Hello,

We are a small workshop that builds research robots to order for university laboratories. We need a design for a wheeled humanoid: two arms and a moving neck on a mobile base, left without shells so that students can get at everything. We expect to build about 20 a year, mostly one per customer.

It works indoors on smooth, dry floors. Each arm carries 0.5 kg at the wrist and reaches at least 320 mm from the shoulder. It must lift above shoulder height in front, go out level to the side and bend past a right angle at the elbow. Laboratories add their own hands, which need 24 V and CAN at the wrist, and their own small camera on the head. The head turns 70° each way and nods 25° up and down. A shelf in front carries 2 kg, usually a 12 V screen with a 240 × 150 mm foot.

It drives at 0.5 m/s, moves sideways along a bench, turns on the spot and climbs a 1 in 12 ramp. It must not tip there with both loaded arms stretched out and the shelf full. With its arms down it passes an 800 mm door. Height should be between 1.05 and 1.35 m, and mass no more than 55 kg, so that two people can lift it.

One emergency stop must halt everything, within 0.2 m on the level, and the arms must not drop. Afterwards somebody must be able to free the wheels and arms by hand. We want two hours of normal work from a charge, and charging overnight.

This is a middle-priced product: cost matters, but easy repair matters as much. We have mills, lathes and a welding bay. Local suppliers do castings, sheet metal, moulding, tube bending, 3D printing, coating, gear cutting and circuit boards.

Kind regards

# The design

**1. Loads at the limits of the brief**

I size the base for 55 kg plus 3 kg of payload. A 1 in 12 ramp then pulls back with 58 × 9.81 × 0.083 = 47 N.

For an arm held out level I estimate the upper arm at 1.0 kg, 160 mm out, and the forearm at 0.3 kg, 280 mm out. With 0.5 kg at 360 mm, the shoulder carries 1.6 + 0.8 + 1.8 = 4.2 N m. The elbow carries about 1 N m.

**2. Three wheels that all steer and drive**

Two driven wheels with castors are cheaper, but cannot move sideways. Four steered wheels would need springing to keep all of them on the floor, and two more motors. Three always stand.

- The wheels are bought 125 mm geared hub motors with spring-applied brakes, on steering axes 178 mm from the middle. Each steers ±90°, enough for sideways travel and for turning on the spot.
- Climbing the ramp while gaining 0.8 m/s² takes 94 N, or 94 × 0.0625 / 3 = 2.0 N m a wheel. The motors are rated at 3 N m.
- A front wheel may carry nearly half the robot. Turning it at standstill takes at most 285 N × 0.8 × 17.5 mm = 4 N m, against 12 N m rated.
- A ball bearing in each wheel deck shares the fork's tilting load with the steering drive's output bearing.

The price is a short footing: the line between the front wheels lies only 178 / 2 = 89 mm ahead of the middle.

**3. Heavy batteries, kept low**

Three 12 V, 18 Ah lead-acid blocks stand between the wheels, 16.2 kg in all. Lithium would save roughly 10 kg, but from just where weight helps. I estimate the centre of mass at 420 mm with the arms out and the tray full; without those 10 kg it would rise to about 480 mm.

I estimate that the robot tips forward at 12°, at 10° with both loaded arms out, and at 9° with the tray full too. The ramp is 4.8°. The wheel drivers limit forward-tipping torque to 1.3 N m a wheel. That is 62 N at the floor, or 0.13 of the weight of 50 kg, equal to a tilt of 7.2°. The margin is thin. The steering axes must move out to 240 mm, which puts the line 120 mm ahead and the tipping angle at about 13°, for up to 5 kg more base plate.

**4. One joint drive in two sizes**

Slim gearmotors with bevel gears are easy to buy, but half a degree of backlash moves the wrist 3 mm. I use short coaxial drives instead: a frameless motor, a 100 to 1 strain wave gear and a crossed roller output bearing.

| | Large, 8 | Small, 3 |
|---|---|---|
| Used at | steering, shoulders, head pan | elbows, head tilt |
| Motor × ratio × 70 % | 17.5 N m | 7 N m |
| Gear | 24 N m | 7.8 N m |
| Rated at | 12 N m | 5 N m |
| Greatest arm load | 4.2 N m | 1 N m |

The four shoulder drives have 0.6 N m spring brakes, which hold 60 N m at the output. Two 4 mm dowels on a 20 mm circle carry that from gear to hub: 3 kN each, or 240 MPa in shear. A thin rod runs back from the hub through the hollow motor shaft to an absolute encoder, so the output itself is measured.

**5. Drives that serve as structure**

The housings are hexagonal, and their flats are mounting faces. The shoulder beam is two plates 72 mm apart, the width of a large drive, with a pitch drive bolted in at each end. The upper arm is two bars 58 mm apart, the width of a small one. Neither needs motor brackets.

- Roll, elbow and head tilt hold their link on both sides, the second cheek running on a small ball bearing.
- Pitch cannot, because the arm hangs off the beam's end. An arm held out sideways loads its output bearing with about 6 N m.
- Tongues on the upper arm's bridge sit in grooves of the shoulder links and carry the roll torque. Two M4 screws 14 mm apart would each take 4.3 kN at 60 N m.
- The wrist plate has a Ø8 pilot and eight M3 clearance holes on a 25 mm circle. A 24 V plug and a CAN coupler hang beside it.
- The head ends in a plain acetal disc, which a laboratory can drill for its camera. A small block on one cheek gives a fixed edge beside it, with which a pencil mark on the disc is lined up to set pan to zero.

**6. Column and tray**

A 45 mm slotted profile carries everything above the base, and its slots let parts be added anywhere. Stretched arms, a full tray and braking bend it forward with about 30 N m, so a foot plate behind it holds it down, besides an angle on each side.

The tray is 285 × 178 mm, in 5 mm sheet. With 20 N on its front edge, the tab at its screw hole sees 20 × 184 / 181 = 20 MPa.

**7. Stopping without dropping the arms**

The emergency stop cuts the drive supply and, by separate lines, the brake coils. Shoulder and wheel brakes close whatever the software does. On the level, 3 × 1.2 N m stops 58 kg from 0.5 m/s in 0.13 m, plus the brakes' reaction time. The model's parts list still orders 1.3 N m brakes, as strong as the drivers' limit, and must say 1.2. Going down the ramp, the brakes would need 0.37 m from that speed at 50 kg, and more if heavier. So the controller has a built-in tilt sensor and holds the robot to 0.1 m/s on slopes over 1°: with brakes a tenth weak, 58 kg gains speed to 0.141 m/s in the 0.05 s they may take to close, then stops in 0.141² / (2 × 0.079) = 0.13 m. Two hold-to-release buttons free the wheels or the arms. One frees both arms at once, too much for one spare hand, so each arm needs its own.

The button sits behind the column and is struck downward, its centre 30 mm inside the wheels' triangle, so a blow on it does not tip the robot.

**8. Boards and leads in the open**

Each of the 14 axes has its own driver board near its motor, which keeps motor leads short. In beam and arms the boards sit on shelves that slide out. CAN runs from board to board in three chains; each wheel unit and each side has its own fused supply. Leads are held on both sides of every joint, so no plug anchors a moving loop. All drives at their rating draw 23 A, behind a 30 A fuse. A dropped tool could short a battery ahead of its fuse, so a slotted rubber cap covers each of the six battery posts.

**Making 20 a year**

- Drive housings: turned from aluminium hexagon bar. At 160 large and 60 small drives a year, casting tools would not pay. Gear register and bearing seat are bored in one chucking.
- Links, beam and forks: milled from aluminium plate, with open profiles and holes reachable from a face or edge.
- Base plate and tray: laser-cut and powder-coated. The tray has reliefs beside its bend.
- Board shelves, cages and console: printed in nylon powder, which forms bosses and ears without tools.
- Column: sawn profile.
- Motors, gears, bearings, brakes, wheels, batteries and their caps, controller and switches: bought.

**Assembly and service**

1. Build and grease the drives on the bench.
2. Build and wire the wheel units.
3. Set the column on the base plate, with power board, controller and console.
4. Strap in the batteries and bolt on the wheel units.
5. Close the beam round the pitch drives, with the neck on its upper plate, and set it on the column.
6. Fit tray and arms, then lay the remaining leads. Cap each battery post as soon as its lead is on.
7. Test the stop and the releases, and zero the encoders and the tilt sensor.

A driver board in beam or arm comes out with its shelf. A wheel unit comes off after four deck screws, its plugs and the tape on its leads.

**Check against the brief**

| Target | Verdict |
|---|---|
| 0.5 kg at each wrist | Met by the drives; the output bearing's moment rating is to be checked |
| Reach 320 mm | Met, 360 mm |
| Arm movement | Met: 150° forward, 110° sideways, 120° at the elbow |
| Head 70° and 25° | Met, 80° and 30° |
| Camera on the head | Place provided; the laboratory drills the disc and lays the camera's lead |
| Shelf, 2 kg and screen foot | Met; the screen's lead needs a 12 V outlet on the controller, to be confirmed |
| 24 V and CAN at the wrist | Met, with 1 A for the hand |
| 0.5 m/s, sideways, on the spot | Met: 60 W at 3 N m is 20 rad/s, or 1.25 m/s; steering ±90° does the rest |
| 1 in 12 ramp | Climbing met; tipping missed: an estimated 9° against 4.8° standing and 7.2° braking is too thin a margin; 13° on the wider base, to be tested |
| 800 mm door | Met, about 620 mm with lead loops |
| Height | Met, 1,185 mm |
| 55 kg | Estimated at 47 kg, up to 52 kg with the wider base, to be weighed |
| Stop in 0.2 m, arms held | To be tested; elbows rely on gear friction, and if they sink under 0.5 kg they must get brakes before release |
| Freeing by hand | Wheels met while the drive batteries hold some charge, but they roll only the way they are steered, and turning the forks by hand against their gears is to be tested; arms missed until each has its own release, and support the arm first |
| Two hours | To be tested; half of 432 Wh allows 108 W, of which the open brakes take 2.1 A × 24 V = 50 W; the drives' average is still to be worked out |
| Overnight charge | Met with a separate 3.6 A charger for both voltages: 18 Ah / 3.6 A = 5 h plus topping up |
| Cost | Not costed; needs quotes, first for the joint drives' motors and gears |

Weak spots, and what must change:

- With arms out and tray full, a kerb that blocks the wheels could tip it above about 0.4 m/s. On the wider base the centre of mass lies 98 mm behind the front line, not 67 mm, which raises this to 0.59 m/s. Sideways tipping is also untested.
- The tilt sensor notices a ramp only once the robot is on it. Going down, the limited wheel torque leaves 62 − 47 = 15 N, or 0.26 m/s², to slow 58 kg. That takes (0.5² − 0.1²) / (2 × 0.26) = 0.46 m, so users must slow down before the edge. The speed limit is still to be tested.
- Joint limits are kept by encoders, without hard stops. With the drives dead, a joint moved by hand can pass its limit and tear its leads, so each limited joint needs a hard stop.
- The emergency stop is reached from behind. A second one, in series, must be in reach from the front, where a blow cannot tip the robot.

The wider base, the separate arm releases, the joints' hard stops and the second emergency stop are not yet in the model that follows. For the base, the plate's stiffness and the leads to the wheel units have to be worked out again. The releases need a third button and a brake line for each arm through the power board. The second stop needs a lead, and a place that neither a screen on the tray nor the arms cover. The robot cannot be released until all four are in, the wider base passes tilt tests forward and sideways, and the speed limit passes its test on the ramp.

design.py (build123d, millimetres) builds the pieces and their assembly, and ends with product, the parts list, where each made piece names the folder of its shop programs. Part 1 of 4:

FILE: design.py
"""Wheeled dual-arm humanoid without its shells: three steered hub-motor wheels, two three-axis arms, a two-axis neck."""

import math
from collections import defaultdict
from types import SimpleNamespace

from build123d import *


# Pose and ranges, from the arms hanging straight. The drivers keep the ranges by their absolute encoders, without hard stops
PITCH, ROLL, ELBOW = 37, 32, 15
PITCH_RANGE, ROLL_RANGE, ELBOW_RANGE = (-45, 150), (0, 110), (0, 120)
STEER_RANGE, TILT_RANGE, PAN_RANGE = (-90, 90), (-30, 30), (-80, 80)

# ISO metric screws: pitch, clearance hole, socket, head diameter
THREAD_PITCH = {2: 0.4, 2.5: 0.45, 3: 0.5, 4: 0.7, 5: 0.8, 6: 1, 8: 1.25}
TAP_DRILL = {2: 1.6, 2.5: 2.05, 3: 2.5, 4: 3.3, 5: 4.2, 6: 5, 8: 6.8}
CLEAR = {2: 2.2, 2.5: 2.9, 3: 3.4, 4: 4.5, 5: 5.5, 6: 6.6, 8: 9}
KEY = {2: 1.5, 2.5: 2, 3: 2.5, 4: 3, 5: 4, 6: 5, 8: 6}
CAP_HEAD = {2: 3.8, 2.5: 4.5, 3: 5.5, 4: 7, 5: 8.5, 6: 10, 8: 13}
BUTTON_HEAD = {3: 5.7, 4: 7.6, 6: 10.5, 8: 14}
SUNK_HEAD, WASHER_M6 = 2.24, (6.4, 12, 1.6)
LEAD_IN = 0.4
# Screws in metal, set screws and nuts go in with medium thread locker; the batteries' terminal screws stay dry.

# Actuators
PILOT_D, PILOT_H, IDLER_SEAT = 8, 2.5, 15.99
NOSE_Z, FLANGE_Z, CAP_END, OUTPUT_BEARING_W, CUP_Z = 1, 4, 7.5, 5, 11
CUP_BORE, WASHER_T, PLATE_T, PLATE_RIM, HEAD_ROOM, COVER_T = 11, 1, 2.5, 5.5, 7.5, 3
TIES, PITCH_CAP_SCREWS, OUTPUT_SCREWS, CUP_SCREWS, RATIO = 6, 12, 8, 6, 100
# Seats and spigots are k5, registers H6, and those in line are cut in one chucking: cup and wave generator are centred within 0.02. The rear rotor bearing floats.
TIGHT, REGISTER, SPIGOT_PLAY, END_FLOAT = 0.006, 0.01, 0.03, 0.2
# Two hardened dowels carry the torque from the cup to the hub, and six class 12.9 screws clamp it. A shoulder brake's 60 N m shears each dowel with 3 kN, or 240 MPa.
DOWEL_GRIP, DOWEL_SUNK = 0.02, 0.2
# The output bearing's rings are up to 0.12 narrow. So the cap stands off the housing, and the inner ring's shim is chosen to stand proud by NIP.
CAP_GAP, SHIM_T, NIP = 0.15, 0.2, 0.03
SEAL_CORD, SEAL_GLAND, SEAL_Z = 1.5, 1.3, 1.8
CLIP_END, CLIP_PLAY = 2.2, 0.1
BALL_W, SHAFT_BORE, HUB_END, HUB_CENTRE = 5, 3.5, 13.5, (3.2, 4)
ROD_D, ROD_THREAD, ROD_THREAD_L, ROD_RELIEF, ROD_PIN = 3, 2.5, 5, (1.8, 1), (2, 3.5)
JOURNAL_D, JOURNAL_L, HOLDER_FLATS = 4, 4, 7
MAGNET_D, MAGNET_H = 5, 1.5  # 74 mT at the sensor, which takes 40 to 100
STATOR_PIN, STATOR_PIN_HOLE, COVER_SPIGOT = 2, 1.99, (40, 2.5)
# Stations behind the circular spline's rear face
SEAM, FRONT_BALL, STACK, STACK_L, REAR_BALL, REAR_WALL = 3, 1.5, 7.5, 8, 15.5, 21.5
HOLDER, HOLDER_HEAD, SOCKET_FLOOR, MAGNET, CHIP_FLOOR, ENCODER, MOTOR_END = 17, (20.9, 22.8), 17.6, 21.5, 23.3, 25, 29
BRAKE_ADD, BRAKE_D, BRAKE_L, BRAKE_AT, BRAKE_PCD, BRAKE_ROW, BRAKE_FLATS = 18, 47, 14, 3.5, 42.5, 51, 9.2
BRAKE_LEAD_ANGLE, BRAKE_LEAD_AT, BRAKE_LEAD_END, BRAKE_NOTCH, BRAKE_FLAT_L = 225, 7.2, 40.5, (5, 9), 10
SET_FLAT, STATOR_SHOULDER, CHANNEL_W, SOCKET_WINDOW = (0.4, 4.5), 0.7, 20.6, (18, 24, 3.5)
PITCH_COVER_L, PITCH_COVER_ROW = 33, 16
ENCODER_W, ENCODER_SCREWS, PCB_T = 20, [(7, 9.5), (-7, -9.5)], 1.6
FILM_T, FILM_WINDOW, FILM_NOTCH = 0.25, 14, (13, 3.4)
PHASE_LEADS, PHASE_LEAD_D, SENSOR_LEADS, SENSOR_LEAD_D, LEAD_PLAY = (-3, 0, 3), 1.2, (-5, -3, -1, 1, 3, 5), 0.7, 0.2
LARGE = SimpleNamespace(
    d=76, flats=72, nose=60, collar=55, tie=3, tie_pcd=68, mount=4, mount_deep=7.5, mount_x=7.5, rows=(22, 54), turns=(60, 240), out=4, out_pcd=28, idler=7,
    bearing=(40, 51), cavity=47, shaft=8, ball=16, ball_race=10.6, ball_name="688", ball_boss=20,
    gear=17, spline_screws=12, groove=7.6, clip=(0.8, 1.5, 3.2, 1.8), rated=12, peak=25,
    spline_d=60, spline_w=6.5, spline_pcd=54, spline_z=38.9, cup_d=43, boss=27.2, boss_t=3.6, boss_pcd=19, dowel=(4, 14), dowel_pcd=20, wave_hub=18.8, wave_l=11.1,
    stator=50, stator_bore=35, end_turns=4, slots=18, poles=20, rotor=33.8, rotor_bore=26, lead_y=20, pin=12)
SMALL = SimpleNamespace(
    d=62, flats=58, nose=50, collar=45, tie=2.5, tie_pcd=56, mount=3, mount_deep=7, mount_x=7, rows=(19, 53), turns=(60, 120, 240, 300), out=3, out_pcd=25, idler=7.5,
    bearing=(30, 41), cavity=38, shaft=6, ball=13, ball_race=8.2, ball_name="686", ball_boss=16,
    gear=14, spline_screws=6, groove=5.7, clip=(0.7, 1.3, 2.7, 1.5), rated=5, peak=12,
    spline_d=50, spline_w=6, spline_pcd=44, spline_z=35.5, cup_d=35.4, boss=23, boss_t=3, boss_pcd=17, dowel=(3, 12), dowel_pcd=17, wave_hub=14.6, wave_l=10,
    stator=40, stator_bore=25.5, end_turns=3.6, slots=12, poles=14, rotor=24.7, rotor_bore=17, lead_y=14, pin=10)

# Base. The robot tips forward at 12 degrees, at 10 with both loaded arms stretched out, and at 9 if the tray is full as well,
# which takes 1.6 N m of braking at each wheel. So the wheel drivers limit the torque that would tip it forward to WHEEL_BRAKING, and ramp
# the speed at 0.8 m/s2. The wheels' spring brakes are weaker still: they stop it in about 0.1 m, and hold it on a 1 in 12 ramp, which takes 0.85 N m.
WHEEL_BRAKING, WHEEL_BRAKE = 1.3, 1.2
BASE_D, BASE_T, BASE_TOP, NOTCH_W = 454, 6, 105, 112
WINDOW_W, WINDOW_FROM, WINDOW_R, RIM_HOLES_R, RIM_HOLES, RIM_HOLE_STEP = 150, 166, 203, 213, 17, 2.5
BATTERY, BATTERY_R, TERMINAL, TERMINAL_H = (181, 77, 167), 121.5, (64, 26), 1.5
TERMINAL_WELL = (30, 15)
BATTERY_WINDOW = (130, 57, 8)  # under each battery
STRAP_W, STRAP_T, STRAP_FOOT, STRAP_SCREW, STRAP_BEND, STRAP_INNER = 26, 1.5, 14, 48, 1.5, BATTERY[1] / 2 + 0.6
PAD_L, PAD_FREE, PAD_T = 72, 6, 4  # foam, squeezed by a third: it presses the battery down with about 100 N
STEER_R, STEER_Z = 178, 169
UNITS = {"left": -30, "rear": 90, "right": 210}
WHEEL_D, TYRE_W, RIM_D, AXLE_D, AXLE_FLATS = 125, 35, 100, 12, 10
FORK_W, FORK_L, FORK_TOP, BRIDGE_T, LEG_T, LEG_END, LEG_SCREW = 72, 50, 137, 10, 8, 17, 16
BRIDGE_TIE = (23.5, -21)  # a hole for the cable tie of the rear motor lead, beside the tyre and outside the sleeve's lip
AXLE_CAP_H, AXLE_CAP_GAP, AXLE_SCREW = 12, 0.2, 11.5  # two M4 clamp each end of the axle across its flats with 6 kN, which holds 20 N m
STAND_SPAN, STAND_T, STAND_SCREWS, DECK_Z, DECK_T, DECK_BORE = (-30, 24), 8, (-20, 14), 140, 8, 58
STEM_D, STEM_BEARING, STEM_RACE, SLEEVE_LIP, SLEEVE_BORE = 40, (52, 7), 46, 1.5, 56  # a 6808 in the deck shares the fork's tilt with the output bearing
CAGE_Z, CAGE_RINGS, CAGE_T, CAGE_R, CAGE_BOSS, CAGE_BOARD = 152, (183, 221), 3, 43.5, 5, (2, 188)

# Column, tray and what hangs behind them
COLUMN, SLOT_W, SLOT_LIP, SLOT_DEEP = 45, 10, 4.5, 13.5  # 45 x 45 profile, slot 10
ANGLE_LEG, ANGLE_T, ANGLE_W, ANGLE_HOLE = 42, 6, 40, 26.5
FOOT_PLATE, FOOT_NUTS, FOOT_SCREW = (106, 225, 8), (40, 200), 38
HEAD_PLATE_H, HEAD_PLATE_T, HEAD_PLATE_NUT, HEAD_PLATE_SCREW = 55, 5, 34, 15
TRAY, TRAY_Z, TRAY_TAB, TRAY_NUTS, TRAY_INSET, TRAY_CORNERS = (285, 178, 5), 794, (50, 66), (14, 44), 13, (8, 6)
TRAY_BACK, TRAY_BEND, TRAY_RELIEF = 6, 6.5, 17  # the reliefs let the tab bend
PANEL, PANEL_Z, PANEL_NUTS = (88, 165, 4), 635, (20, 148)
CONTROLLER, CONTROLLER_AT, CONTROLLER_EARS = (140, 64, 30), (-30, 724), (36, 38)
FUSE_HOLDER, FUSE_EAR, FUSE_LEAD, FUSE_Z = (26, 26, 12), (14, 9, 2), (19, 14), (225, 195)
CONSOLE, CONSOLE_AT, CONSOLE_WALL, CONSOLE_BACK, CONSOLE_COVER = (40, 50, 95), (11, 847), 3, 8, 2  # behind the column's top
CONSOLE_NUTS, CONSOLE_FOOT, CONSOLE_BOSS, CONSOLE_LEAD, CONSOLE_LEAD_D = (-34, 58), 9, 8, (-9, 22), 10
PANEL_THREAD, STOP_AT, STOP_TRAVEL, STOP_NUT, STOP_DEEP, STOP_TABS = 16, 75, 4, 2, 34, (4.4, 6.7)
CHARGE_AT, CHARGE_DEEP, CHARGE_PCD, CHARGE_PINS = (16, 50), 12, 7.6, 5
RELEASES, RELEASE_AT, RELEASE_THREAD, RELEASE_TRAVEL, RELEASE_DEEP, RELEASE_NUT = {"wheels": 8.5, "arms": -8.5}, 30, 12, 1.5, 23, (14, 3)
POWER_D, POWER_Z, POWER_SCREWS, POWER_NUTS = 98, 435, 60, (-15, 15)
BOARD, BOARD_HOLES, SHELF_T, BOSS_D, BOSS_H = 56, 48, 4, 7, 4
SHELF_PLAY, EAR_W, EAR_T, EAR_SCREW, INSERT = 0.2, 8, 3, 3, (4, 6)  # a shelf slides out with its driver once its own screws are out

# Shoulder beam and neck
SHOULDER_Z, SHOULDER_X = 963, 235
BEAM_L, BEAM_W, BEAM_FLOOR_T, BEAM_ROOF_T, BULKHEAD_T, BULKHEAD_SCREW = 300, 45, 8, 6, 6, 15
BEAM_SHELVES, ROOF_TIE, ROOF_HOLES_X = (56, 27), (14, 12), 120
NECK_X, NECK_POST_H, NECK_SCREW = 29, 19, 16.5
CHEEK_R, CHEEK_W, CHEEK_H, CHEEK_SCREW, BRACE_Z, BRACE_W, PAN_Z = 25, 34, 110, 105, 37, 24, 116
BRACE_TONGUE, BRACE_TONGUE_X = (48, 10), 20  # the head's ribbon is tied to it
HEAD_MOUNT_D, HEAD_MOUNT_H, HEAD_BLOCK = 50, 10, (22, 18, 10)

# Arms
LINK_T, YOKE_X, YOKE_T, YOKE_W, YOKE_PAD, YOKE_SCREW, ROLL_FACE = 6, 53, 8, 45, (30, 58), 16, 44
YOKE_TONGUE, YOKE_TONGUE_Y = (24, 10), 16  # the roll ribbon is tied to it
LINK_R, BAR_W, BRIDGE_Z, ARM_BRIDGE_T, BAR_SCREW, SLIT = 25, 26, 62, 8, 7, 3.5
TONGUE_T, TONGUE_L, TONGUE_PLAY, LINK_LIP = 7.5, 2.5, 0.02, 4  # the bridge's ends sit in grooves of the links, which carry the roll torque
UPPER_ARM, BAR_HEAD, ARM_SHELVES, BAR_HOLE_D, BAR_HOLE_X = 207, (56, 30), (89, 152), 3.2, 9
FOREARM, FOREARM_R, FOREARM_W, FOREARM_ROD_AT, FOREARM_ROD_D, WRIST_D, WRIST_SCREW = 153, 24, 22, 82, 8, 33, 6.5

# The three long cable ties
TIE_W, TIE_T, HEAD_TIE_Z, BEAM_TIE_X, COLUMN_TIE_Z = 3.6, 1.1, 1124, -118, 411

# Nets in the order of their sockets' pins, and the sockets' places on the boards
BUS, PHASES, BRAKE_NETS = ["+24V", "GND", "CANH", "CANL", "BRAKE_LINE"], ["U", "V", "W"], ["BRAKE_24V", "BRAKE"]
RIBBON = ["+3V3", "GND", "CS", "SCK", "MISO", "MOSI", "HALL_A", "HALL_B", "HALL_C", "NTC"]
CHAINS, FEEDS = {"base": "J2", "left": "J3", "right": "J4"}, {"left": "J8", "right": "J9"}
UNIT_AMPS, SIDE_AMPS, CHARGE_AMPS = 5, 4, 3.6  # a wheel unit and a side, with every drive at its rating
DRIVE_AMPS = len(UNITS) * UNIT_AMPS + 2 * SIDE_AMPS
CONTROLLER_NETS = ["+12V", "GND", *[f"{net}_{chain.upper()}" for chain in reversed(CHAINS) for net in BUS[2:4]], "CONTACT_SENSE", "ALLOW_SENSE"]
BRAKE_LINES = {"wheels": "BRAKE_LINE_WHEELS", "arms": "BRAKE_LINE_ARMS"}
CONSOLE_NETS = ["STOP_1", "STOP_2", "CHARGE_24V", "CHARGE_12V", "RELEASE_24V", "ALLOW", "COIL", "RUN", "GND", "GND", *BRAKE_LINES.values()]
BUS_Y, SOCKET_Y, MOTOR_SOCKET_L, MOTOR_PEG, MOTOR_PEG_D, BOARD_HOLE_D = 10.1, 9.5, 10.4, 3.22, 1.7, 3.2
POWER_SOCKETS = {"J1": (10, -38), "J2": (-11, -38), "J3": (-12, 37), "J4": (12, 37), "J5": (39, -10), "BT1": (-24, 4), "J7": (-38, 0), "J8": (-24.5, -11.5), "J9": (-24.5, -20), "J10": (38, 8)}

X, Y, Z = Vector(1, 0, 0), Vector(0, 1, 0), Vector(0, 0, 1)
UP, DOWN = (Align.CENTER, Align.CENTER, Align.MIN), (Align.CENTER, Align.CENTER, Align.MAX)
BOTH = (-1, 1)
SMALL_SPAN = SMALL.spline_z + MOTOR_END + SMALL.idler  # between the cheeks of elbow and neck
ROLL_SPAN = LARGE.spline_z + BRAKE_ADD + MOTOR_END + LARGE.idler
PITCH_FACE = SHOULDER_X - YOKE_X
PITCH_END = PITCH_FACE - LARGE.spline_z - BRAKE_ADD - MOTOR_END
BULKHEAD_X = PITCH_END - PITCH_COVER_L - BULKHEAD_T / 2
BEAM_FLOOR, BEAM_ROOF = SHOULDER_Z - LARGE.flats / 2, SHOULDER_Z + LARGE.flats / 2
COLUMN_TOP = BEAM_FLOOR - BEAM_FLOOR_T
TILT_Z = BEAM_ROOF + BEAM_ROOF_T + NECK_POST_H + LINK_T + SMALL.flats / 2
STAND_Y = (NOTCH_W + STAND_T) / 2 + 2
SLEEVE_H = STEER_Z + FLANGE_Z - DECK_Z - DECK_T
LEG_DROP = FORK_TOP - BRIDGE_T - WHEEL_D / 2


# ---------------------------------------------------------------- features

def at(point, out=Z, x=None):
    """A place whose z axis points out of a face."""
    return Location(Plane(origin=point, z_dir=out, x_dir=x if x is not None else (Y if abs(Vector(out).X) > 0.99 else X)))


def grid(xs, ys, z=0, out=Z):
    return [at((x, y, z), out) for x in xs for y in ys]


def pair(v):
    return (-v, v)


def ring(pcd, count, z=0, out=Z, start=0):
    return [Rot(0, 0, start + k * 360 / count) * at((pcd / 2, 0, z), out) for k in range(count)]


def lathe(*corners):
    """Half section of a turned piece from (diameter, z) or (diameter, z, chamfer)."""
    spots, points = [Vector(c[0] / 2, c[1]) for c in corners], []
    for k, (corner, spot) in enumerate(zip(corners, spots)):
        sides = (spots[k - 1], spots[(k + 1) % len(spots)])
        points += [spot + (s - spot).normalized() * corner[2] for s in sides] if len(corner) > 2 else [spot]
    with BuildSketch(Plane.XZ) as half:
        Polygon(*points, align=None)
    return half.sketch


def drilled(places, d, depth):
    with Locations(*places):
        Cylinder(d / 2, depth, align=DOWN, mode=Mode.SUBTRACT)


def tapped(places, m, depth):
    """Blind threads, drilled three pitches deeper."""
    drilled(places, m, depth)
    drilled(places, TAP_DRILL[m], depth + 3 * THREAD_PITCH[m])


def countersunk(places, m, depth):
    drilled(places, CLEAR[m], depth)
    with Locations(*places):
        Cone(m / 2, SUNK_HEAD * m / 2, (SUNK_HEAD - 1) * m / 2, align=DOWN, mode=Mode.SUBTRACT)


def slots(xs, ys, length, width=SLIT, angle=90):
    with Locations(*[(x, y) for x in xs for y in ys]):
        SlotOverall(length, width, rotation=angle, mode=Mode.SUBTRACT)


def hub_holes(s, z):
    """Pilot bore and screw holes for an actuator's output hub."""
    drilled([at((0, 0, z))], PILOT_D, z)
    drilled(output_screws(s, z), CLEAR[s.out], z)


def idler_seat(z):
    """Seat of a 688 bearing, M7."""
    drilled([at((0, 0, z))], LARGE.ball - 2.5, z)
    drilled([at((0, 0, z))], IDLER_SEAT, BALL_W)


def output_screws(s, z=0, out=Z):
    return ring(s.out_pcd, OUTPUT_SCREWS, z, out, 180 / OUTPUT_SCREWS)


def cap_screws(s, count, z, out=Z):
    """Six stand in the hexagon's corners, twelve to both sides of them."""
    return ring(s.tie_pcd, count, z, out, 0 if count == TIES else 180 / count)


def dowels(s, z):
    return ring(s.dowel_pcd, 2, z, start=90)


def stator_pin(s):
    return at((0, -s.flats / 2, STACK + STACK_L / 2), -Y)


def flat_holes(s, z, angles=(0, 180), lift=0):
    """The mounting threads in an actuator's flats."""
    return [Rot(0, 0, a) * at((x, s.flats / 2 + lift, z), Y) for a in angles for x in pair(s.mount_x)]


def stator_leads(s):
    return ((PHASE_LEADS, -s.lead_y, PHASE_LEAD_D), (SENSOR_LEADS, s.lead_y, SENSOR_LEAD_D))


def chain_nets(chain):
    """A bus chain's nets, as they are called on the power board."""
    return [net if net == "GND" else f"{net}_{chain.upper()}" for net in BUS[:4]] + [BRAKE_LINES["wheels" if chain == "base" else "arms"]]


def hexagon(s):
    with BuildSketch() as bar:
        RegularPolygon(s.flats / 2, 6, major_radius=False)
    extrude(bar.sketch, amount=200, both=True, mode=Mode.INTERSECT)


def bosses(places, height):
    """Bosses for 2.9 mm thread-forming screws; the places are their tops."""
    with Locations(*places):
        Cylinder(BOSS_D / 2, height, align=DOWN)
    drilled(places, 2.3, 6.5)


# ---------------------------------------------------------------- actuator pieces

def make_output_hub(s):
    rim, seat, back = s.bearing[0] + 3, s.bearing[0] + TIGHT, FLANGE_Z + OUTPUT_BEARING_W + SHIM_T - NIP
    with BuildPart() as hub:
        revolve(lathe((0, -PILOT_H), (PILOT_D - 0.04, -PILOT_H, LEAD_IN), (PILOT_D - 0.04, 0), (rim, 0, LEAD_IN), (rim, FLANGE_Z), (seat, FLANGE_Z),
                      (seat, back, LEAD_IN), (CUP_BORE - REGISTER, back), (CUP_BORE - REGISTER, HUB_END, LEAD_IN), (0, HUB_END)), Axis.Z)
        drilled([at((0, 0, -PILOT_H), -Z)], *HUB_CENTRE)
        tapped([at((0, 0, HUB_END))], ROD_THREAD, ROD_THREAD_L + 1)
        drilled(output_screws(s, 0, -Z), s.out, back)
        drilled(ring(s.boss_pcd, CUP_SCREWS, back), 3, back)
        drilled(dowels(s, back), s.dowel[0] - DOWEL_GRIP, back)
    return hub.part


def make_clamp_disc(s):
    """Clamps the output bearing's inner ring and spaces the flexspline off it"""
    front, d = FLANGE_Z + OUTPUT_BEARING_W + SHIM_T, s.bearing[0] + 3
    with BuildPart() as disc:
        revolve(lathe((CUP_BORE + 0.2, front), (d, front), (d, front + 1.2), (s.boss, front + 1.2), (s.boss, CUP_Z), (CUP_BORE + 0.2, CUP_Z)), Axis.Z)
        drilled(ring(s.boss_pcd, CUP_SCREWS, CUP_Z), CLEAR[3], CUP_Z - front)
        drilled(dowels(s, CUP_Z), s.dowel[0] + 0.2, CUP_Z - front)
    return disc.part


def make_washer_ring(s):
    with BuildPart() as washer:
        Cylinder(s.boss / 2, WASHER_T, align=UP)
        Hole(3.5)
        drilled(ring(s.boss_pcd, CUP_SCREWS, WASHER_T), CLEAR[3], WASHER_T)
    return washer.part


def make_bearing_cap(s, screws=TIES):
    """Centred on the housing's collar, it clamps the output bearing's outer ring and holds the O-ring that keeps the gear's grease in."""
    bore, gland, end = s.bearing[0] + 3.4, s.bearing[0] + 3 + 2 * SEAL_GLAND, CAP_END - CAP_GAP
    recess, relief = s.collar + SPIGOT_PLAY, s.bearing[1] - 4
    with BuildPart() as cap:
        revolve(lathe((bore, NOSE_Z), (s.nose, NOSE_Z, LEAD_IN), (s.nose, FLANGE_Z), (s.d, FLANGE_Z, LEAD_IN), (s.d, end, LEAD_IN), (recess, end, LEAD_IN),
                      (recess, FLANGE_Z), (relief, FLANGE_Z), (relief, FLANGE_Z - 0.3), (gland, FLANGE_Z - 0.3), (gland, SEAL_Z), (bore, SEAL_Z)), Axis.Z)
        hexagon(s)
        drilled(cap_screws(s, screws, CAP_END), CLEAR[s.tie], CAP_END)
    return cap.part


def make_gear_housing(s, screws=TIES):
    """Its collar reaches into the cap, so that the housing seats the output bearing over the ring's width."""
    front, back, floor, end = FLANGE_Z + CAP_GAP, FLANGE_Z + OUTPUT_BEARING_W, s.spline_z - s.spline_w, s.spline_z + SEAM
    with BuildPart() as housing:
        revolve(lathe((s.bearing[1], front, 0.3), (s.collar, front, 0.3), (s.collar, CAP_END), (s.d, CAP_END, LEAD_IN), (s.d, end, LEAD_IN),
                      (s.spline_d + REGISTER, end, 0.3), (s.spline_d + REGISTER, floor), (s.cavity, floor), (s.cavity, back), (s.bearing[1], back)), Axis.Z)
        hexagon(s)
        tapped(cap_screws(s, screws, CAP_END, -Z) + ring(s.tie_pcd, TIES, end), s.tie, 10)
        tapped(ring(s.spline_pcd, s.spline_screws, floor), 3, 9.5)
        tapped(flat_holes(s, s.rows[0]), s.mount, s.mount_deep)
    return housing.part


def make_bearing_plate(s):
    """Carries the front rotor bearing and centres both housings"""
    top, room = FRONT_BALL + BALL_W, s.stator - 2 * STATOR_SHOULDER
    with BuildPart() as plate:
        revolve(lathe((s.ball - 2.5, 0.5), (s.cup_d + 2, 0.5), (s.cup_d + 2, 0), (s.spline_d + TIGHT, 0, 0.3), (s.spline_d + TIGHT, PLATE_RIM, 0.3),
                      (room, PLATE_RIM), (room, PLATE_T), (s.ball_boss, PLATE_T), (s.ball_boss, top, 0.3), (s.ball, top, 0.3), (s.ball, FRONT_BALL), (s.ball - 2.5, FRONT_BALL)), Axis.Z)
        drilled(ring(s.spline_pcd, s.spline_screws, PLATE_RIM), CLEAR[3], PLATE_RIM)
    return plate.part


def clip_groove(s):
    """The ends of the DIN 471 groove in front of the wave generator."""
    return -s.wave_l - s.clip[0] - CLIP_PLAY, -s.wave_l


def set_screws(s, radii):
    """The wave generator has two, at a right angle; the first bears on the flat."""
    return [at(side * r + Z * (2 - s.wave_l), side) for side, r in zip((X, Y), radii)]


def make_rotor_shaft(s, more=0):
    """Hollow, for the encoder rod; longer by a brake where there is one"""
    neck, first, last = s.shaft + 2, FRONT_BALL + BALL_W, REAR_BALL + more
    slip, seat, nose, tail = s.shaft - TIGHT, s.shaft + TIGHT, -s.wave_l - CLIP_END, last + BALL_W - 0.4
    collar, stop = s.rotor_bore + 1, STACK + more  # the magnet rotor stops on the collar
    with BuildPart() as shaft:
        revolve(lathe((SHAFT_BORE, nose), (slip, nose, 0.3), (slip, 0.5), (seat, FRONT_BALL), (seat, first), (neck, first), (neck, stop - 0.6),
                      (collar, stop - 0.6), (collar, stop), (s.rotor_bore - 0.04, stop), (s.rotor_bore - 0.04, last - 1, LEAD_IN), (neck, last - 1), (neck, last),
                      (seat, last), (seat, tail, 0.3), (JOURNAL_D, tail), (JOURNAL_D, tail - JOURNAL_L), (SHAFT_BORE, tail - JOURNAL_L)), Axis.Z)
        low, high = clip_groove(s)
        revolve(lathe((s.groove, low), (neck, low), (neck, high), (s.groove, high)), Axis.Z, mode=Mode.SUBTRACT)
        with Locations((s.shaft / 2 - SET_FLAT[0], 0, nose)):  # flat for the set screw
            Box(2, s.shaft, CLIP_END + SET_FLAT[1], align=(Align.MIN, Align.CENTER, Align.MIN), mode=Mode.SUBTRACT)
        if more:
            with Locations((BRAKE_FLATS - neck / 2, 0, first)):  # flat for the brake disc
                Box(2, neck, BRAKE_FLAT_L, align=(Align.MIN, Align.CENTER, Align.MIN), mode=Mode.SUBTRACT)
    return shaft.part


def make_encoder_rod(s, more=0):
    """Screwed into the hub up to its shoulder, it carries the output's angle to the rear"""
    tip, relief, top, pin = HUB_END - ROD_THREAD_L, HUB_END - ROD_RELIEF[1], s.spline_z + more + HOLDER, ROD_PIN[0] + 0.02
    with BuildPart() as rod:
        revolve(lathe((0, tip), (ROD_THREAD, tip, 0.3), (ROD_THREAD, relief), (ROD_RELIEF[0], relief), (ROD_RELIEF[0], HUB_END), (ROD_D, HUB_END),
                      (ROD_D, top), (pin, top), (pin, top + ROD_PIN[1], 0.3), (0, top + ROD_PIN[1])), Axis.Z)
    return rod.part


def make_magnet_holder():
    """Its greased journal runs in the rotor shaft's tail, which centres the magnet and shuts the hollow shaft"""
    journal, head, pocket, (low, top) = JOURNAL_D - 0.05, HOLDER_FLATS + 0.8, MAGNET_D + 0.05, HOLDER_HEAD
    with BuildPart() as holder:
        revolve(lathe((ROD_PIN[0], HOLDER), (journal, HOLDER, 0.3), (journal, low), (head, low), (head, top), (pocket, top), (pocket, MAGNET), (ROD_PIN[0], MAGNET)), Axis.Z)
        with BuildSketch():
            RegularPolygon(HOLDER_FLATS / 2, 6, major_radius=False)
        extrude(amount=top, mode=Mode.INTERSECT)
    return holder.part


def make_motor_housing(s):
    rim, floor, recess = STACK + STACK_L, REAR_BALL + BALL_W + END_FLOAT, MOTOR_END - COVER_SPIGOT[1] - 0.2
    with BuildPart() as housing:
        revolve(lathe((s.spline_d + REGISTER, SEAM, 0.3), (s.d, SEAM, LEAD_IN), (s.d, MOTOR_END, LEAD_IN), (COVER_SPIGOT[0] + REGISTER, MOTOR_END, 0.3),
                      (COVER_SPIGOT[0] + REGISTER, recess), (18, recess), (18, CHIP_FLOOR), (s.ball - 2.5, CHIP_FLOOR),
                      (s.ball - 2.5, floor), (s.ball, floor), (s.ball, REAR_BALL, 0.3), (s.ball_boss, REAR_BALL), (s.ball_boss, REAR_WALL), (s.stator - 2 * STATOR_SHOULDER, REAR_WALL),
                      (s.stator - 2 * STATOR_SHOULDER, rim), (s.stator + 0.05, rim), (s.stator + 0.05, HEAD_ROOM, LEAD_IN), (s.spline_d + REGISTER, HEAD_ROOM)), Axis.Z)
        hexagon(s)
        drilled([stator_pin(s)], STATOR_PIN_HOLE, s.pin)
        with Locations((0, 0, ENCODER - FILM_T)):  # channel for the encoder board and its insulator
            Box(CHANNEL_W, s.d, MOTOR_END, align=UP, mode=Mode.SUBTRACT)
        with BuildSketch(Plane.XY.offset(SOCKET_FLOOR)):  # windows for its sockets and the stator's leads
            with Locations(*[(0, y) for y in pair(s.lead_y - 2 + SOCKET_WINDOW[1] / 2)]):
                RectangleRounded(*SOCKET_WINDOW)
        extrude(amount=MOTOR_END, mode=Mode.SUBTRACT)
        drilled(ring(s.tie_pcd, TIES, MOTOR_END), CLEAR[s.tie], MOTOR_END)
        drilled([at((-x, y, ENCODER)) for x, y in ENCODER_SCREWS], 2, ENCODER - REAR_WALL)
        tapped(flat_holes(s, s.rows[1] - s.spline_z, s.turns), s.mount, s.mount_deep)
    return housing.part


def make_brake_housing():
    s, web, end = LARGE, BRAKE_AT + BRAKE_L, SEAM + BRAKE_ADD
    with BuildPart() as housing:
        revolve(lathe((s.spline_d + REGISTER, SEAM, 0.3), (s.d, SEAM, LEAD_IN), (s.d, end, LEAD_IN), (s.spline_d + TIGHT, end), (s.spline_d + TIGHT, BRAKE_ADD + PLATE_RIM, 0.3),
                      (s.spline_pcd, BRAKE_ADD + PLATE_RIM), (s.spline_pcd, BRAKE_ADD + PLATE_T), (s.rotor + 1, BRAKE_ADD + PLATE_T), (s.rotor + 1, web),
                      (BRAKE_D + 0.2, web), (BRAKE_D + 0.2, HEAD_ROOM, LEAD_IN), (s.spline_d + REGISTER, HEAD_ROOM)), Axis.Z)
        hexagon(s)
        with Locations(Rot(0, 0, BRAKE_LEAD_ANGLE)):  # notch for the brake's lead
            Box(s.d, *BRAKE_NOTCH, align=(Align.MIN, Align.CENTER, Align.MIN), mode=Mode.SUBTRACT)
        drilled(ring(s.tie_pcd, TIES, end), CLEAR[s.tie], end)
        countersunk(ring(BRAKE_PCD, 3, BRAKE_ADD + PLATE_T), 3, 3)
        tapped(flat_holes(s, BRAKE_ROW - s.spline_z), s.mount, s.mount_deep)
    return housing.part


def make_end_cover(s):
    with BuildPart() as cover:
        revolve(lathe((0, 0), (s.d, 0, LEAD_IN), (s.d, COVER_T, LEAD_IN), (0, COVER_T)), Axis.Z)
        hexagon(s)
        drilled(ring(s.tie_pcd, TIES, COVER_T), CLEAR[s.tie], COVER_T)
    return cover.part


def make_idler_cover(s):
    """Its stub takes the 688 bearing of the link's second cheek; a spigot centres it in the motor housing."""
    boss, stub, (spigot, deep) = s.idler - 1, LARGE.shaft, COVER_SPIGOT
    with BuildPart() as cover:
        revolve(lathe((0, 0), (spigot - 8, 0), (spigot - 8, -deep), (spigot, -deep, 0.3), (spigot, 0), (s.d, 0, LEAD_IN), (s.d, COVER_T, LEAD_IN), (44, COVER_T),
                      (44, boss, LEAD_IN), (stub + 2, boss), (stub + 2, s.idler), (stub, s.idler), (stub, s.idler + BALL_W, LEAD_IN), (0, s.idler + BALL_W)), Axis.Z)
        hexagon(s)
        Box(CHANNEL_W, s.d, deep, align=DOWN, mode=Mode.SUBTRACT)  # room for the encoder board
        drilled(ring(s.tie_pcd, TIES, COVER_T), CLEAR[s.tie], COVER_T)
    return cover.part


def make_pitch_cover():
    """The long rear cover by which the beam holds a pitch actuator."""
    s = LARGE
    with BuildPart() as cover:
        revolve(lathe((0, 0), (s.d, 0, LEAD_IN), (s.d, PITCH_COVER_L, LEAD_IN), (s.stator, PITCH_COVER_L, LEAD_IN), (s.stator, COVER_T), (0, COVER_T)), Axis.Z)
        hexagon(s)
        drilled(ring(s.tie_pcd, TIES, PITCH_COVER_L), CLEAR[s.tie], PITCH_COVER_L)
        drilled(ring(s.tie_pcd, TIES, PITCH_COVER_L), 6.1, PITCH_COVER_L - COVER_T)
        tapped(flat_holes(s, PITCH_COVER_ROW), s.mount, s.mount_deep)
    return cover.part


def make_encoder_board(s):
    with BuildPart() as board:
        Box(ENCODER_W, s.flats - 2, PCB_T, align=UP)
        drilled([at((x, y, PCB_T)) for x, y in ENCODER_SCREWS], CLEAR[2], PCB_T)
        for xs, y, d in stator_leads(s):
            drilled(grid(xs, [y], PCB_T), d + LEAD_PLAY, PCB_T)
        drilled(grid(pair(2.5), [MOTOR_PEG + 1 - s.flats / 2], PCB_T), MOTOR_PEG_D, PCB_T)  # pegs of the Nano-Fit socket
    return board.part


def make_encoder_insulator(s):
    """Polyester film that keeps the encoder board's tracks and vias off the motor housing"""
    end = s.lead_y + 2
    with BuildPart() as film:
        with BuildSketch():
            Rectangle(ENCODER_W, 2 * end)
            Circle(FILM_WINDOW / 2, mode=Mode.SUBTRACT)
            with Locations(*[(0, y) for y in pair(end)]):  # notches for the stator's leads
                RectangleRounded(FILM_NOTCH[0], 2 * FILM_NOTCH[1], 1, mode=Mode.SUBTRACT)
        extrude(amount=FILM_T)
        drilled([at((-x, y, FILM_T)) for x, y in ENCODER_SCREWS], CLEAR[2], FILM_T)
    return film.part


def make_driver_board():
    with BuildPart() as board:
        Box(BOARD, BOARD, PCB_T, align=UP)
        drilled(grid(pair(BOARD_HOLES / 2), pair(BOARD_HOLES / 2), PCB_T), BOARD_HOLE_D, PCB_T)
        drilled(grid([MOTOR_PEG - BOARD / 2], [y - SOCKET_Y for y in pair(5)], PCB_T), MOTOR_PEG_D, PCB_T)  # pegs of the Nano-Fit socket
    return board.part


def make_power_board():
    with BuildPart() as board:
        Cylinder(POWER_D / 2, PCB_T, align=UP)
        drilled(grid(pair(POWER_SCREWS / 2), pair(POWER_SCREWS / 2), PCB_T), BOARD_HOLE_D, PCB_T)
    return board.part


# ---------------------------------------------------------------- bought parts

def make_ring(bore, d, width):
    with BuildPart() as plain:
        Cylinder(d / 2, width, align=UP)
        Hole(bore / 2)
    return plain.part


def make_insert():
    with BuildPart() as insert:
        Cylinder(INSERT[0] / 2, INSERT[1], align=DOWN)
        Hole(1.5)
    return insert.part


def make_o_ring(bore):
    with BuildPart() as seal:
        Torus((bore + SEAL_CORD) / 2, SEAL_CORD / 2)
    return seal.part


def make_pin(d, length, edge):
    with BuildPart() as pin:
        revolve(lathe((0, 0), (d, 0, edge), (d, length, edge), (0, length)), Axis.Z)
    return pin.part


def make_circular_spline(s):
    with BuildPart() as spline:
        Cylinder(s.spline_d / 2, s.spline_w, align=DOWN)
        Hole(s.cup_d / 2 + 0.15)
        drilled(ring(s.spline_pcd, s.spline_screws), 3.5, s.spline_w)
    return spline.part


def make_flexspline(s):
    d, low = s.cup_d, CUP_Z
    with BuildPart() as cup:
        revolve(lathe((CUP_BORE, low), (s.boss, low), (s.boss, low + 0.3), (d, low + 0.3, 1.6), (d, s.spline_z), (d - 1.2, s.spline_z),
                      (d - 1.2, low + 0.9, 1.3), (s.boss, low + 0.9), (s.boss, low + s.boss_t), (CUP_BORE, low + s.boss_t)), Axis.Z)
        drilled(ring(s.boss_pcd, CUP_SCREWS, low + s.boss_t), 3.5, s.boss_t)
        drilled(dowels(s, low + s.boss_t), s.dowel[0] + REGISTER, s.boss_t)
    return cup.part


def make_wave_generator(s):
    """Fitted with its hub inside the cup."""
    d = s.cup_d - 1.5
    with BuildPart() as plug:
        revolve(lathe((s.shaft, -s.wave_l), (s.wave_hub, -s.wave_l), (s.wave_hub, -s.spline_w), (d, -s.spline_w), (d, -0.3), (d - 3, -0.3), (d - 3, -2),
                      (d - 8, -2), (d - 8, -0.3), (s.wave_hub, -0.3), (s.wave_hub, 0), (s.shaft, 0)), Axis.Z)
        drilled(set_screws(s, [s.wave_hub / 2] * 2), 3, s.wave_hub / 2)
    return plug.part


def make_circlip(s):
    thick, back, lug, gap = s.clip
    inner, across = s.groove / 2, gap / 2 + 1.2
    with BuildPart() as clip:
        with BuildSketch():
            with Locations((0, 0.2 * back)):
                Circle(inner + 0.8 * back)
            Rectangle(gap + 4.8, inner + lug, align=(Align.CENTER, Align.MAX))
            Circle(inner + lug, mode=Mode.INTERSECT)
            Circle(inner, mode=Mode.SUBTRACT)
            Rectangle(gap, inner + 2 * lug, align=(Align.CENTER, Align.MAX), mode=Mode.SUBTRACT)
            with Locations(*[(x, -math.sqrt((inner + lug - 1.2) ** 2 - across**2)) for x in pair(across)]):
                Circle(0.6, mode=Mode.SUBTRACT)
        extrude(amount=-thick)
    return clip.part


def make_stator(s):
    """Stack, end windings, Hall sensor board and leads."""
    rim, outer, inner = STACK + STACK_L, s.stator - 3.2, s.stator_bore + 2.6
    low, top = STACK - s.end_turns, rim + s.end_turns
    with BuildPart() as stator:
        revolve(lathe((inner, low, 1), (outer, low, 1), (outer, STACK), (s.stator, STACK), (s.stator, rim), (outer, rim), (outer, top + 1, 1), (s.stator_bore, top + 1),
                      (s.stator_bore, top), (inner, top), (inner, rim), (s.stator_bore, rim), (s.stator_bore, STACK), (inner, STACK)), Axis.Z)
        with Locations(*ring((outer + inner) / 2, s.slots, low)):
            Box(8, 0.8, s.end_turns - 0.5, align=UP, mode=Mode.SUBTRACT)
        with Locations((0, -s.stator / 2, STACK)):  # keyway, by which a pin lines the leads up with the encoder board
            Box(STATOR_PIN + 0.05, 2.4, STACK_L, align=UP, mode=Mode.SUBTRACT)
        for xs, y, d in stator_leads(s):
            with Locations(*grid(xs, [y], top + 1)):
                Cylinder(d / 2, ENCODER + PCB_T - top, align=UP)
    return stator.part


def make_magnet_rotor(s):
    with BuildPart() as rotor:
        Cylinder(s.rotor / 2, STACK_L + 4, align=UP)
        Hole(s.rotor_bore / 2)
        with PolarLocations(s.rotor / 2, s.poles):
            Box(3, 0.5, STACK_L + 4, align=UP, mode=Mode.SUBTRACT)
    return rotor.part


def make_brake_body():
    end = BRAKE_AT + BRAKE_L
    with BuildPart() as brake:
        revolve(lathe((22, BRAKE_AT), (BRAKE_D, BRAKE_AT), (BRAKE_D, end, LEAD_IN), (16, end), (16, end - 2), (37, end - 2), (37, end - 5.4), (22, end - 5.4)), Axis.Z)
        drilled(ring(BRAKE_PCD, 3, end), 3, 7)
        with Locations(Rot(0, 0, BRAKE_LEAD_ANGLE) * at((BRAKE_LEAD_END, 0, BRAKE_LEAD_AT), X)):
            Cylinder(1.3, BRAKE_LEAD_END - BRAKE_D / 2 + 1, align=DOWN)
    return brake.part


def make_brake_disc():
    bore = LARGE.shaft + 2.04
    with BuildPart() as disc:
        with BuildSketch(Plane.XY.offset(BRAKE_AT + BRAKE_L - 5.2)):
            Circle(18)
            Circle(bore / 2, mode=Mode.SUBTRACT)
            with Locations((BRAKE_FLATS + 0.04 - bore / 2, 0)):
                Rectangle(3, bore, align=(Align.MIN, Align.CENTER))
        extrude(amount=3)
    return disc.part


def make_hub_motor_stator():
    shoulder = FORK_W / 2 - LEG_T
    with BuildPart() as axle:
        Cylinder(AXLE_D / 2, FORK_W)
        Box(AXLE_FLATS, AXLE_D, FORK_W, mode=Mode.INTERSECT)
        Cylinder(7.5, 2 * shoulder)
        Cylinder(RIM_D / 2 - 9, TYRE_W - 9)
    return axle.part


def make_hub_motor_shell():
    w = TYRE_W / 2
    half = [(RIM_D, w), (RIM_D + 3, w), (RIM_D + 3, w + 2), (RIM_D - 14, w + 3), (34, w + 6), (30, w + 9), (15.1, w + 9), (15.1, w - 4), (RIM_D - 17, w - 4)]
    with BuildPart() as shell:
        revolve(lathe(*half, *[(d, -z) for d, z in half[::-1]]), Axis.Z)
    return shell.part


def make_tyre():
    with BuildPart() as tyre:
        with BuildSketch(Plane.XZ) as tread:
            with Locations((RIM_D / 2, 0)):
                Rectangle((WHEEL_D - RIM_D) / 2, TYRE_W, align=(Align.MIN, Align.CENTER))
            fillet(tread.vertices().group_by(Axis.X)[-1], 7)
            slots([WHEEL_D / 2], (-9, -3, 3, 9), 3.6, 1.6, 0)
        revolve(axis=Axis.Z)
    return tyre.part


def make_battery():
    length, width, height = BATTERY
    with BuildPart() as battery:
        with BuildSketch():
            RectangleRounded(length - 1.5, width - 1.5, 3)
        extrude(amount=height - 10)
        with BuildSketch(Plane.XY.offset(height - 10)):  # lid
            RectangleRounded(length, width, 3.5)
        extrude(amount=10)
        chamfer(battery.edges().group_by(Axis.Z)[-1], 1.5)
        with BuildSketch(Plane.XY.offset(height)):  # seam round the valve cover, and the posts' sealing wells
            RectangleRounded(length - 10, 26, 2)
            RectangleRounded(length - 12, 24, 1, mode=Mode.SUBTRACT)
            with Locations(*[(x, TERMINAL[1]) for x in pair(TERMINAL[0] + (TERMINAL_WELL[0] - TERMINAL_WELL[1]) / 2)]):
                SlotOverall(*TERMINAL_WELL)
        extrude(amount=-1, mode=Mode.SUBTRACT)
        posts = grid(pair(TERMINAL[0]), [TERMINAL[1]], height + TERMINAL_H)
        with Locations(*posts):
            Cylinder(6, TERMINAL_H + 1, align=DOWN)
        drilled(posts, 5, 10)
    return battery.part


def make_terminal_cap():
    """Grips the head of a battery's terminal screw, from the post's top; the lead leaves through the slot toward +x."""
    low, lug, roof = 0.3 - TERMINAL_H, 1.5, 6
    with BuildPart() as cap:
        revolve(lathe((13, low), (16, low), (16, roof + 1.5, 1), (0, roof + 1.5), (0, roof), (CAP_HEAD[5], roof), (CAP_HEAD[5], lug), (13, lug)), Axis.Z)
        with Locations((0, 0, low)):
            Box(10, 7, roof - low, align=(Align.MIN, Align.CENTER, Align.MIN), mode=Mode.SUBTRACT)
    return cap.part


def make_fuse_holder():
    """Its ear's hole is the origin, and its cap pulls off toward +y."""
    (width, height, thick), (ear_w, ear_l, ear_t), (reach, row) = FUSE_HOLDER, FUSE_EAR, FUSE_LEAD
    with BuildPart() as holder:
        with Locations((0, ear_l + height / 2)):
            Box(width, height, thick, align=UP)
        chamfer(holder.edges().group_by(Axis.Y)[-1], 2)
        Box(ear_w, 2 * ear_l, ear_t, align=UP)
        Hole(CLEAR[6] / 2)
        with Locations(at((0, row, thick / 2), X)):
            Cylinder(3.5, 2 * reach)
    return holder.part


def make_controller():
    ears = grid([x - CONTROLLER_AT[0] for x in pair(CONTROLLER_EARS[0])], pair(CONTROLLER_EARS[1]), 2)
    with BuildPart() as box:
        with BuildSketch():
            RectangleRounded(*CONTROLLER[:2], 4)
        extrude(amount=CONTROLLER[2])
        with Locations(*ears):
            Box(10, 12, 2, align=DOWN)
        drilled(ears, CLEAR[3], 2)
        with Locations(*grid(range(-56, 57, 8), [0], CONTROLLER[2])):  # cooling ribs
            Box(4, CONTROLLER[1], 3, align=DOWN, mode=Mode.SUBTRACT)
    return box.part


def make_stop_body():
    with BuildPart() as body:
        revolve(lathe((0, -9.5), (PANEL_THREAD, -9.5), (PANEL_THREAD, 0), (20, 0), (20, 5, 1), (13.4, 5), (13.4, 0), (0, 0)), Axis.Z)
    return body.part


def make_stop_head():
    with BuildPart() as head:
        revolve(lathe((0, STOP_TRAVEL), (13.1, STOP_TRAVEL), (13.1, 13), (30, 13, 1), (30, 27), (0, 27)), Axis.Z)
        fillet(head.edges().filter_by(GeomType.CIRCLE).sort_by(Axis.Z)[-1], 7)
    return head.part


def make_stop_nut():
    with BuildPart() as nut:
        with Locations((0, 0, -STOP_NUT)):
            Cylinder(10, 4, align=DOWN)
        Hole(PANEL_THREAD / 2)
        drilled(ring(20, 12, -STOP_NUT), 2, 4)  # flutes
    return nut.part


def stop_tabs():
    return grid(pair(STOP_TABS[0]), pair(STOP_TABS[1]), -STOP_DEEP)


def make_stop_contacts():
    with BuildPart() as contacts:
        with BuildSketch(Plane.XY.offset(-9.5)):
            RectangleRounded(20, 20, 2)
        extrude(amount=-6)
        with Locations(*grid(pair(STOP_TABS[0]), [0], -15.5)):
            Box(8.5, 17.8, 12.5, align=DOWN)
        with Locations(*stop_tabs()):
            Box(2.8, 0.5, 6, align=UP)
    return contacts.part


def charge_cups(z=-CHARGE_DEEP):
    return ring(CHARGE_PCD, CHARGE_PINS, z, start=-90)


def make_charge_socket():
    """GX16, with sunk female contacts."""
    with BuildPart() as shell:
        revolve(lathe((0, -7.5), (PANEL_THREAD, -7.5), (PANEL_THREAD, -2.5), (19, -2.5), (19, 0), (PANEL_THREAD, 0), (PANEL_THREAD, 11.5, LEAD_IN),
                      (13.2, 11.5), (13.2, 3), (11.4, 3), (11.4, 10.5), (0, 10.5)), Axis.Z)
        with Locations((0, 5.7, 3)):  # keyway
            Box(2.2, 2, 9, align=UP, mode=Mode.SUBTRACT)
        drilled(charge_cups(10.5), 1.6, 8)
        with Locations(*charge_cups()):
            Cylinder(0.9, CHARGE_DEEP - 7.5, align=UP)
    return shell.part


def release_tabs():
    return grid(pair(2.5), [0], -RELEASE_DEEP)


def make_release_switch():
    floor = -1 - RELEASE_TRAVEL
    with BuildPart() as switch:
        revolve(lathe((0, -18), (10, -18), (10, -12), (RELEASE_THREAD, -12), (RELEASE_THREAD, 0), (14, 0), (14, 1.5, 0.6), (9.2, 1.5), (9.2, floor), (0, floor)), Axis.Z)
        with Locations(*release_tabs()):
            Box(0.5, 2.2, RELEASE_DEEP - 18, align=UP)
    return switch.part


def make_release_button():
    with BuildPart() as button:
        revolve(lathe((0, -1), (9, -1), (9, 1.8, 0.3), (0, 1.8)), Axis.Z)
    return button.part


def make_cable_tie(sections, d=0):
    """Drawn tight round rectangles (width, height, y of the middle), and round a diameter; its head is on +y."""
    with BuildSketch() as bundle:
        for width, height, y in sections:
            with Locations((0, y)):
                Rectangle(width, height)
        if d:
            RegularPolygon(d / 2, 24, major_radius=False)
    hull = Wire.make_convex_hull(bundle.edges(), 0.1)
    with BuildPart() as tie:
        with BuildSketch() as band:
            add(Face(hull.offset_2d(TIE_T)))
            add(Face(hull), mode=Mode.SUBTRACT)
        extrude(amount=TIE_W / 2, both=True)
        with Locations((0, band.sketch.bounding_box().max.Y - TIE_T / 2)):
            Box(6, 4, TIE_W + 2.4, align=(Align.CENTER, Align.MIN, Align.CENTER))
    return tie.part


def make_power_switch():
    with BuildPart() as switch:
        revolve(lathe((0, 0), (14, 0), (19, 6), (19, 20), (23, 20), (23, 23), (20, 23), (20, 25), (23, 25), (23, 28, 1), (16, 28), (16, 31, 1), (0, 31)), Axis.Z)
        with Locations(*grid(pair(3.5), [0])):
            Box(0.8, 4.8, 7, align=DOWN)
    return switch.part


def make_wrist_plug():
    with BuildPart() as plug:
        Box(12, 15, 11, align=UP)
        with Locations(*grid(pair(2.54), [-3], 11)):
            Box(4.4, 7, 8, align=UP)
        drilled([at((x, 7.5, 5.5), Y) for x in pair(2.54)], 3.6, 3)
    return plug.part


def make_bus_coupler():
    with BuildPart() as coupler:
        Box(17, 19, 26, align=UP)
        chamfer(coupler.edges(), 1.5)
        with Locations((0, 0, 26)):  # RJ45 mouth
            Box(11.9, 8, 14, align=DOWN, mode=Mode.SUBTRACT)
    return coupler.part


def make_screen_plug():
    with BuildPart() as plug:
        revolve(lathe((0, 0), (5.5, 0), (7, 10), (9.5, 10, 0.5), (9.5, 30, 1), (0, 30)), Axis.Z)
        tip = at((17, 0, 25), X)
        with Locations(tip):
            Cylinder(5.5 / 2, 17, align=DOWN)
        drilled([tip], 2.1, 9)
    return plug.part


def make_slot_nut(m):
    half = [(7.5, 0), (7.5, -5), (5, -7.5)]
    with BuildPart() as nut:
        with BuildSketch(Plane.YZ.offset(-8)):
            Polygon((4.85, 1.8), (4.85, 0), *half, *[(-y, z) for y, z in half[::-1]], (-4.85, 0), (-4.85, 1.8), align=None)
        extrude(amount=22, dir=X)
        with Locations((11, 0, -7)):
            Sphere(2)
        Hole(m / 2)
    return nut.part


def make_nut(m, flats, height):
    with BuildPart() as nut:
        with BuildSketch():
            RegularPolygon(flats / 2, 6, major_radius=False)
        extrude(amount=height)
        Hole(m / 2)
    return nut.part

def make_screw(kind, m, length):
    """Hexagon socket screws; the shank points to -z."""
    tip = [(0, -length), (m, -length, 0.12 * m)]
    if kind == "Cap":
        top, head = m, [(m, 0), (CAP_HEAD[m], 0), (CAP_HEAD[m], m, 0.1 * m)]
    elif kind == "Button":
        d, top = BUTTON_HEAD[m], 0.55 * m
        head = [(m, 0), (d, 0), (d, 0.15 * top), (0.85 * d, 0.6 * top), (0.55 * d, top)]
    elif kind == "Countersunk":
        top, head = 0, [(m, (1 - SUNK_HEAD) * m / 2), (SUNK_HEAD * m, 0)]
    else:
        top, head = 0, [(m, 0)]
    with BuildPart() as screw:
        revolve(lathe(*tip, *head, (0, top)), Axis.Z)
        with BuildSketch(Plane.XY.offset(top)):
            RegularPolygon(KEY[m] / 2 * {"Cap": 1, "Set": 0.6}.get(kind, 0.8), 6, major_radius=False)
        extrude(amount=-0.45 * m, mode=Mode.SUBTRACT)
    return screw.part


def make_board_screw():
    with BuildPart() as screw:
        revolve(lathe((0, -6.5), (0.6, -6.5), (2.9, -4.2), (2.9, 0), (5.5, 0), (5.5, 2.4, 1), (0, 2.4)), Axis.Z)
        with Locations((0, 0, 2.4)):
            Box(3, 0.7, 1.3, align=DOWN, mode=Mode.SUBTRACT)
            Box(0.7, 3, 1.3, align=DOWN, mode=Mode.SUBTRACT)
    return screw.part


# ---------------------------------------------------------------- base

LOBES = [Rot(0, 0, a) for a in (0, 120, 240)]  # a battery stands on each, toward its -y
UNIT_FRAMES = {name: Rot(0, 0, a) * Pos(STEER_R, 0, 0) for name, a in UNITS.items()}
ANGLE_X, FOOT_Y = COLUMN / 2 + ANGLE_HOLE, (COLUMN + FOOT_PLATE[2]) / 2


def make_base_plate():
    with BuildSketch() as window:
        Circle(WINDOW_R)
        with Locations((0, -WINDOW_FROM)):
            Rectangle(WINDOW_W, WINDOW_R, align=(Align.CENTER, Align.MAX), mode=Mode.INTERSECT)
            Rectangle(STRAP_W + 2, 22, mode=Mode.SUBTRACT)  # tongue for the strap's foot
        fillet(window.vertices(), 4)
    with BuildPart() as plate:
        with BuildSketch() as disc:
            Circle(BASE_D / 2)
            with Locations(*[unit * Pos(NOTCH_W / 2, 0) for unit in UNIT_FRAMES.values()]):
                SlotCenterToCenter(NOTCH_W, NOTCH_W, mode=Mode.SUBTRACT)
            fillet([v for v in disc.vertices() if math.hypot(v.X, v.Y) > BASE_D / 2 - 1 and abs(v.Y) > 1], 6)
            with Locations(*LOBES):
                add(window.sketch, mode=Mode.SUBTRACT)
                with Locations((0, -BATTERY_R)):
                    RectangleRounded(*BATTERY_WINDOW, mode=Mode.SUBTRACT)
        extrude(amount=BASE_T)
        rim = [Rot(0, 0, (k - RIM_HOLES // 2) * RIM_HOLE_STEP) * at((0, -RIM_HOLES_R, BASE_T)) for k in range(RIM_HOLES)]
        drilled([lobe * p for lobe in LOBES for p in rim], CLEAR[4], BASE_T)
        drilled([unit * p for unit in UNIT_FRAMES.values() for p in grid(STAND_SCREWS, pair(STAND_Y), BASE_T)], CLEAR[4], BASE_T)
        drilled([lobe * at((0, y - BATTERY_R, BASE_T)) for lobe in LOBES for y in pair(STRAP_SCREW)], 4, BASE_T)
        drilled(grid(pair(ANGLE_X), [0], BASE_T), CLEAR[8], BASE_T)
        drilled(grid(pair(FOOT_SCREW), [FOOT_Y], BASE_T), CLEAR[4], BASE_T)
    return plate.part


def make_battery_strap():
    inner, top = STRAP_INNER, BATTERY[2] + PAD_T
    outer = inner + STRAP_T
    with BuildPart() as strap:
        with BuildSketch(Plane.YZ) as hat:
            half = [(inner, top), (inner, 0), (outer + STRAP_FOOT, 0), (outer + STRAP_FOOT, STRAP_T), (outer, STRAP_T), (outer, top + STRAP_T)]
            Polygon(*half, *[(-y, z) for y, z in half[::-1]], align=None)
            for corners, radius in (((half[0], half[4]), STRAP_BEND), ((half[1], half[5]), STRAP_BEND + STRAP_T)):
                fillet([v for v in hat.vertices() if any(math.dist((abs(v.X), v.Y), c) < 0.01 for c in corners)], radius)
        extrude(amount=STRAP_W / 2, both=True)
        drilled(grid([0], pair(STRAP_SCREW), STRAP_T), CLEAR[4], STRAP_T)
    return strap.part
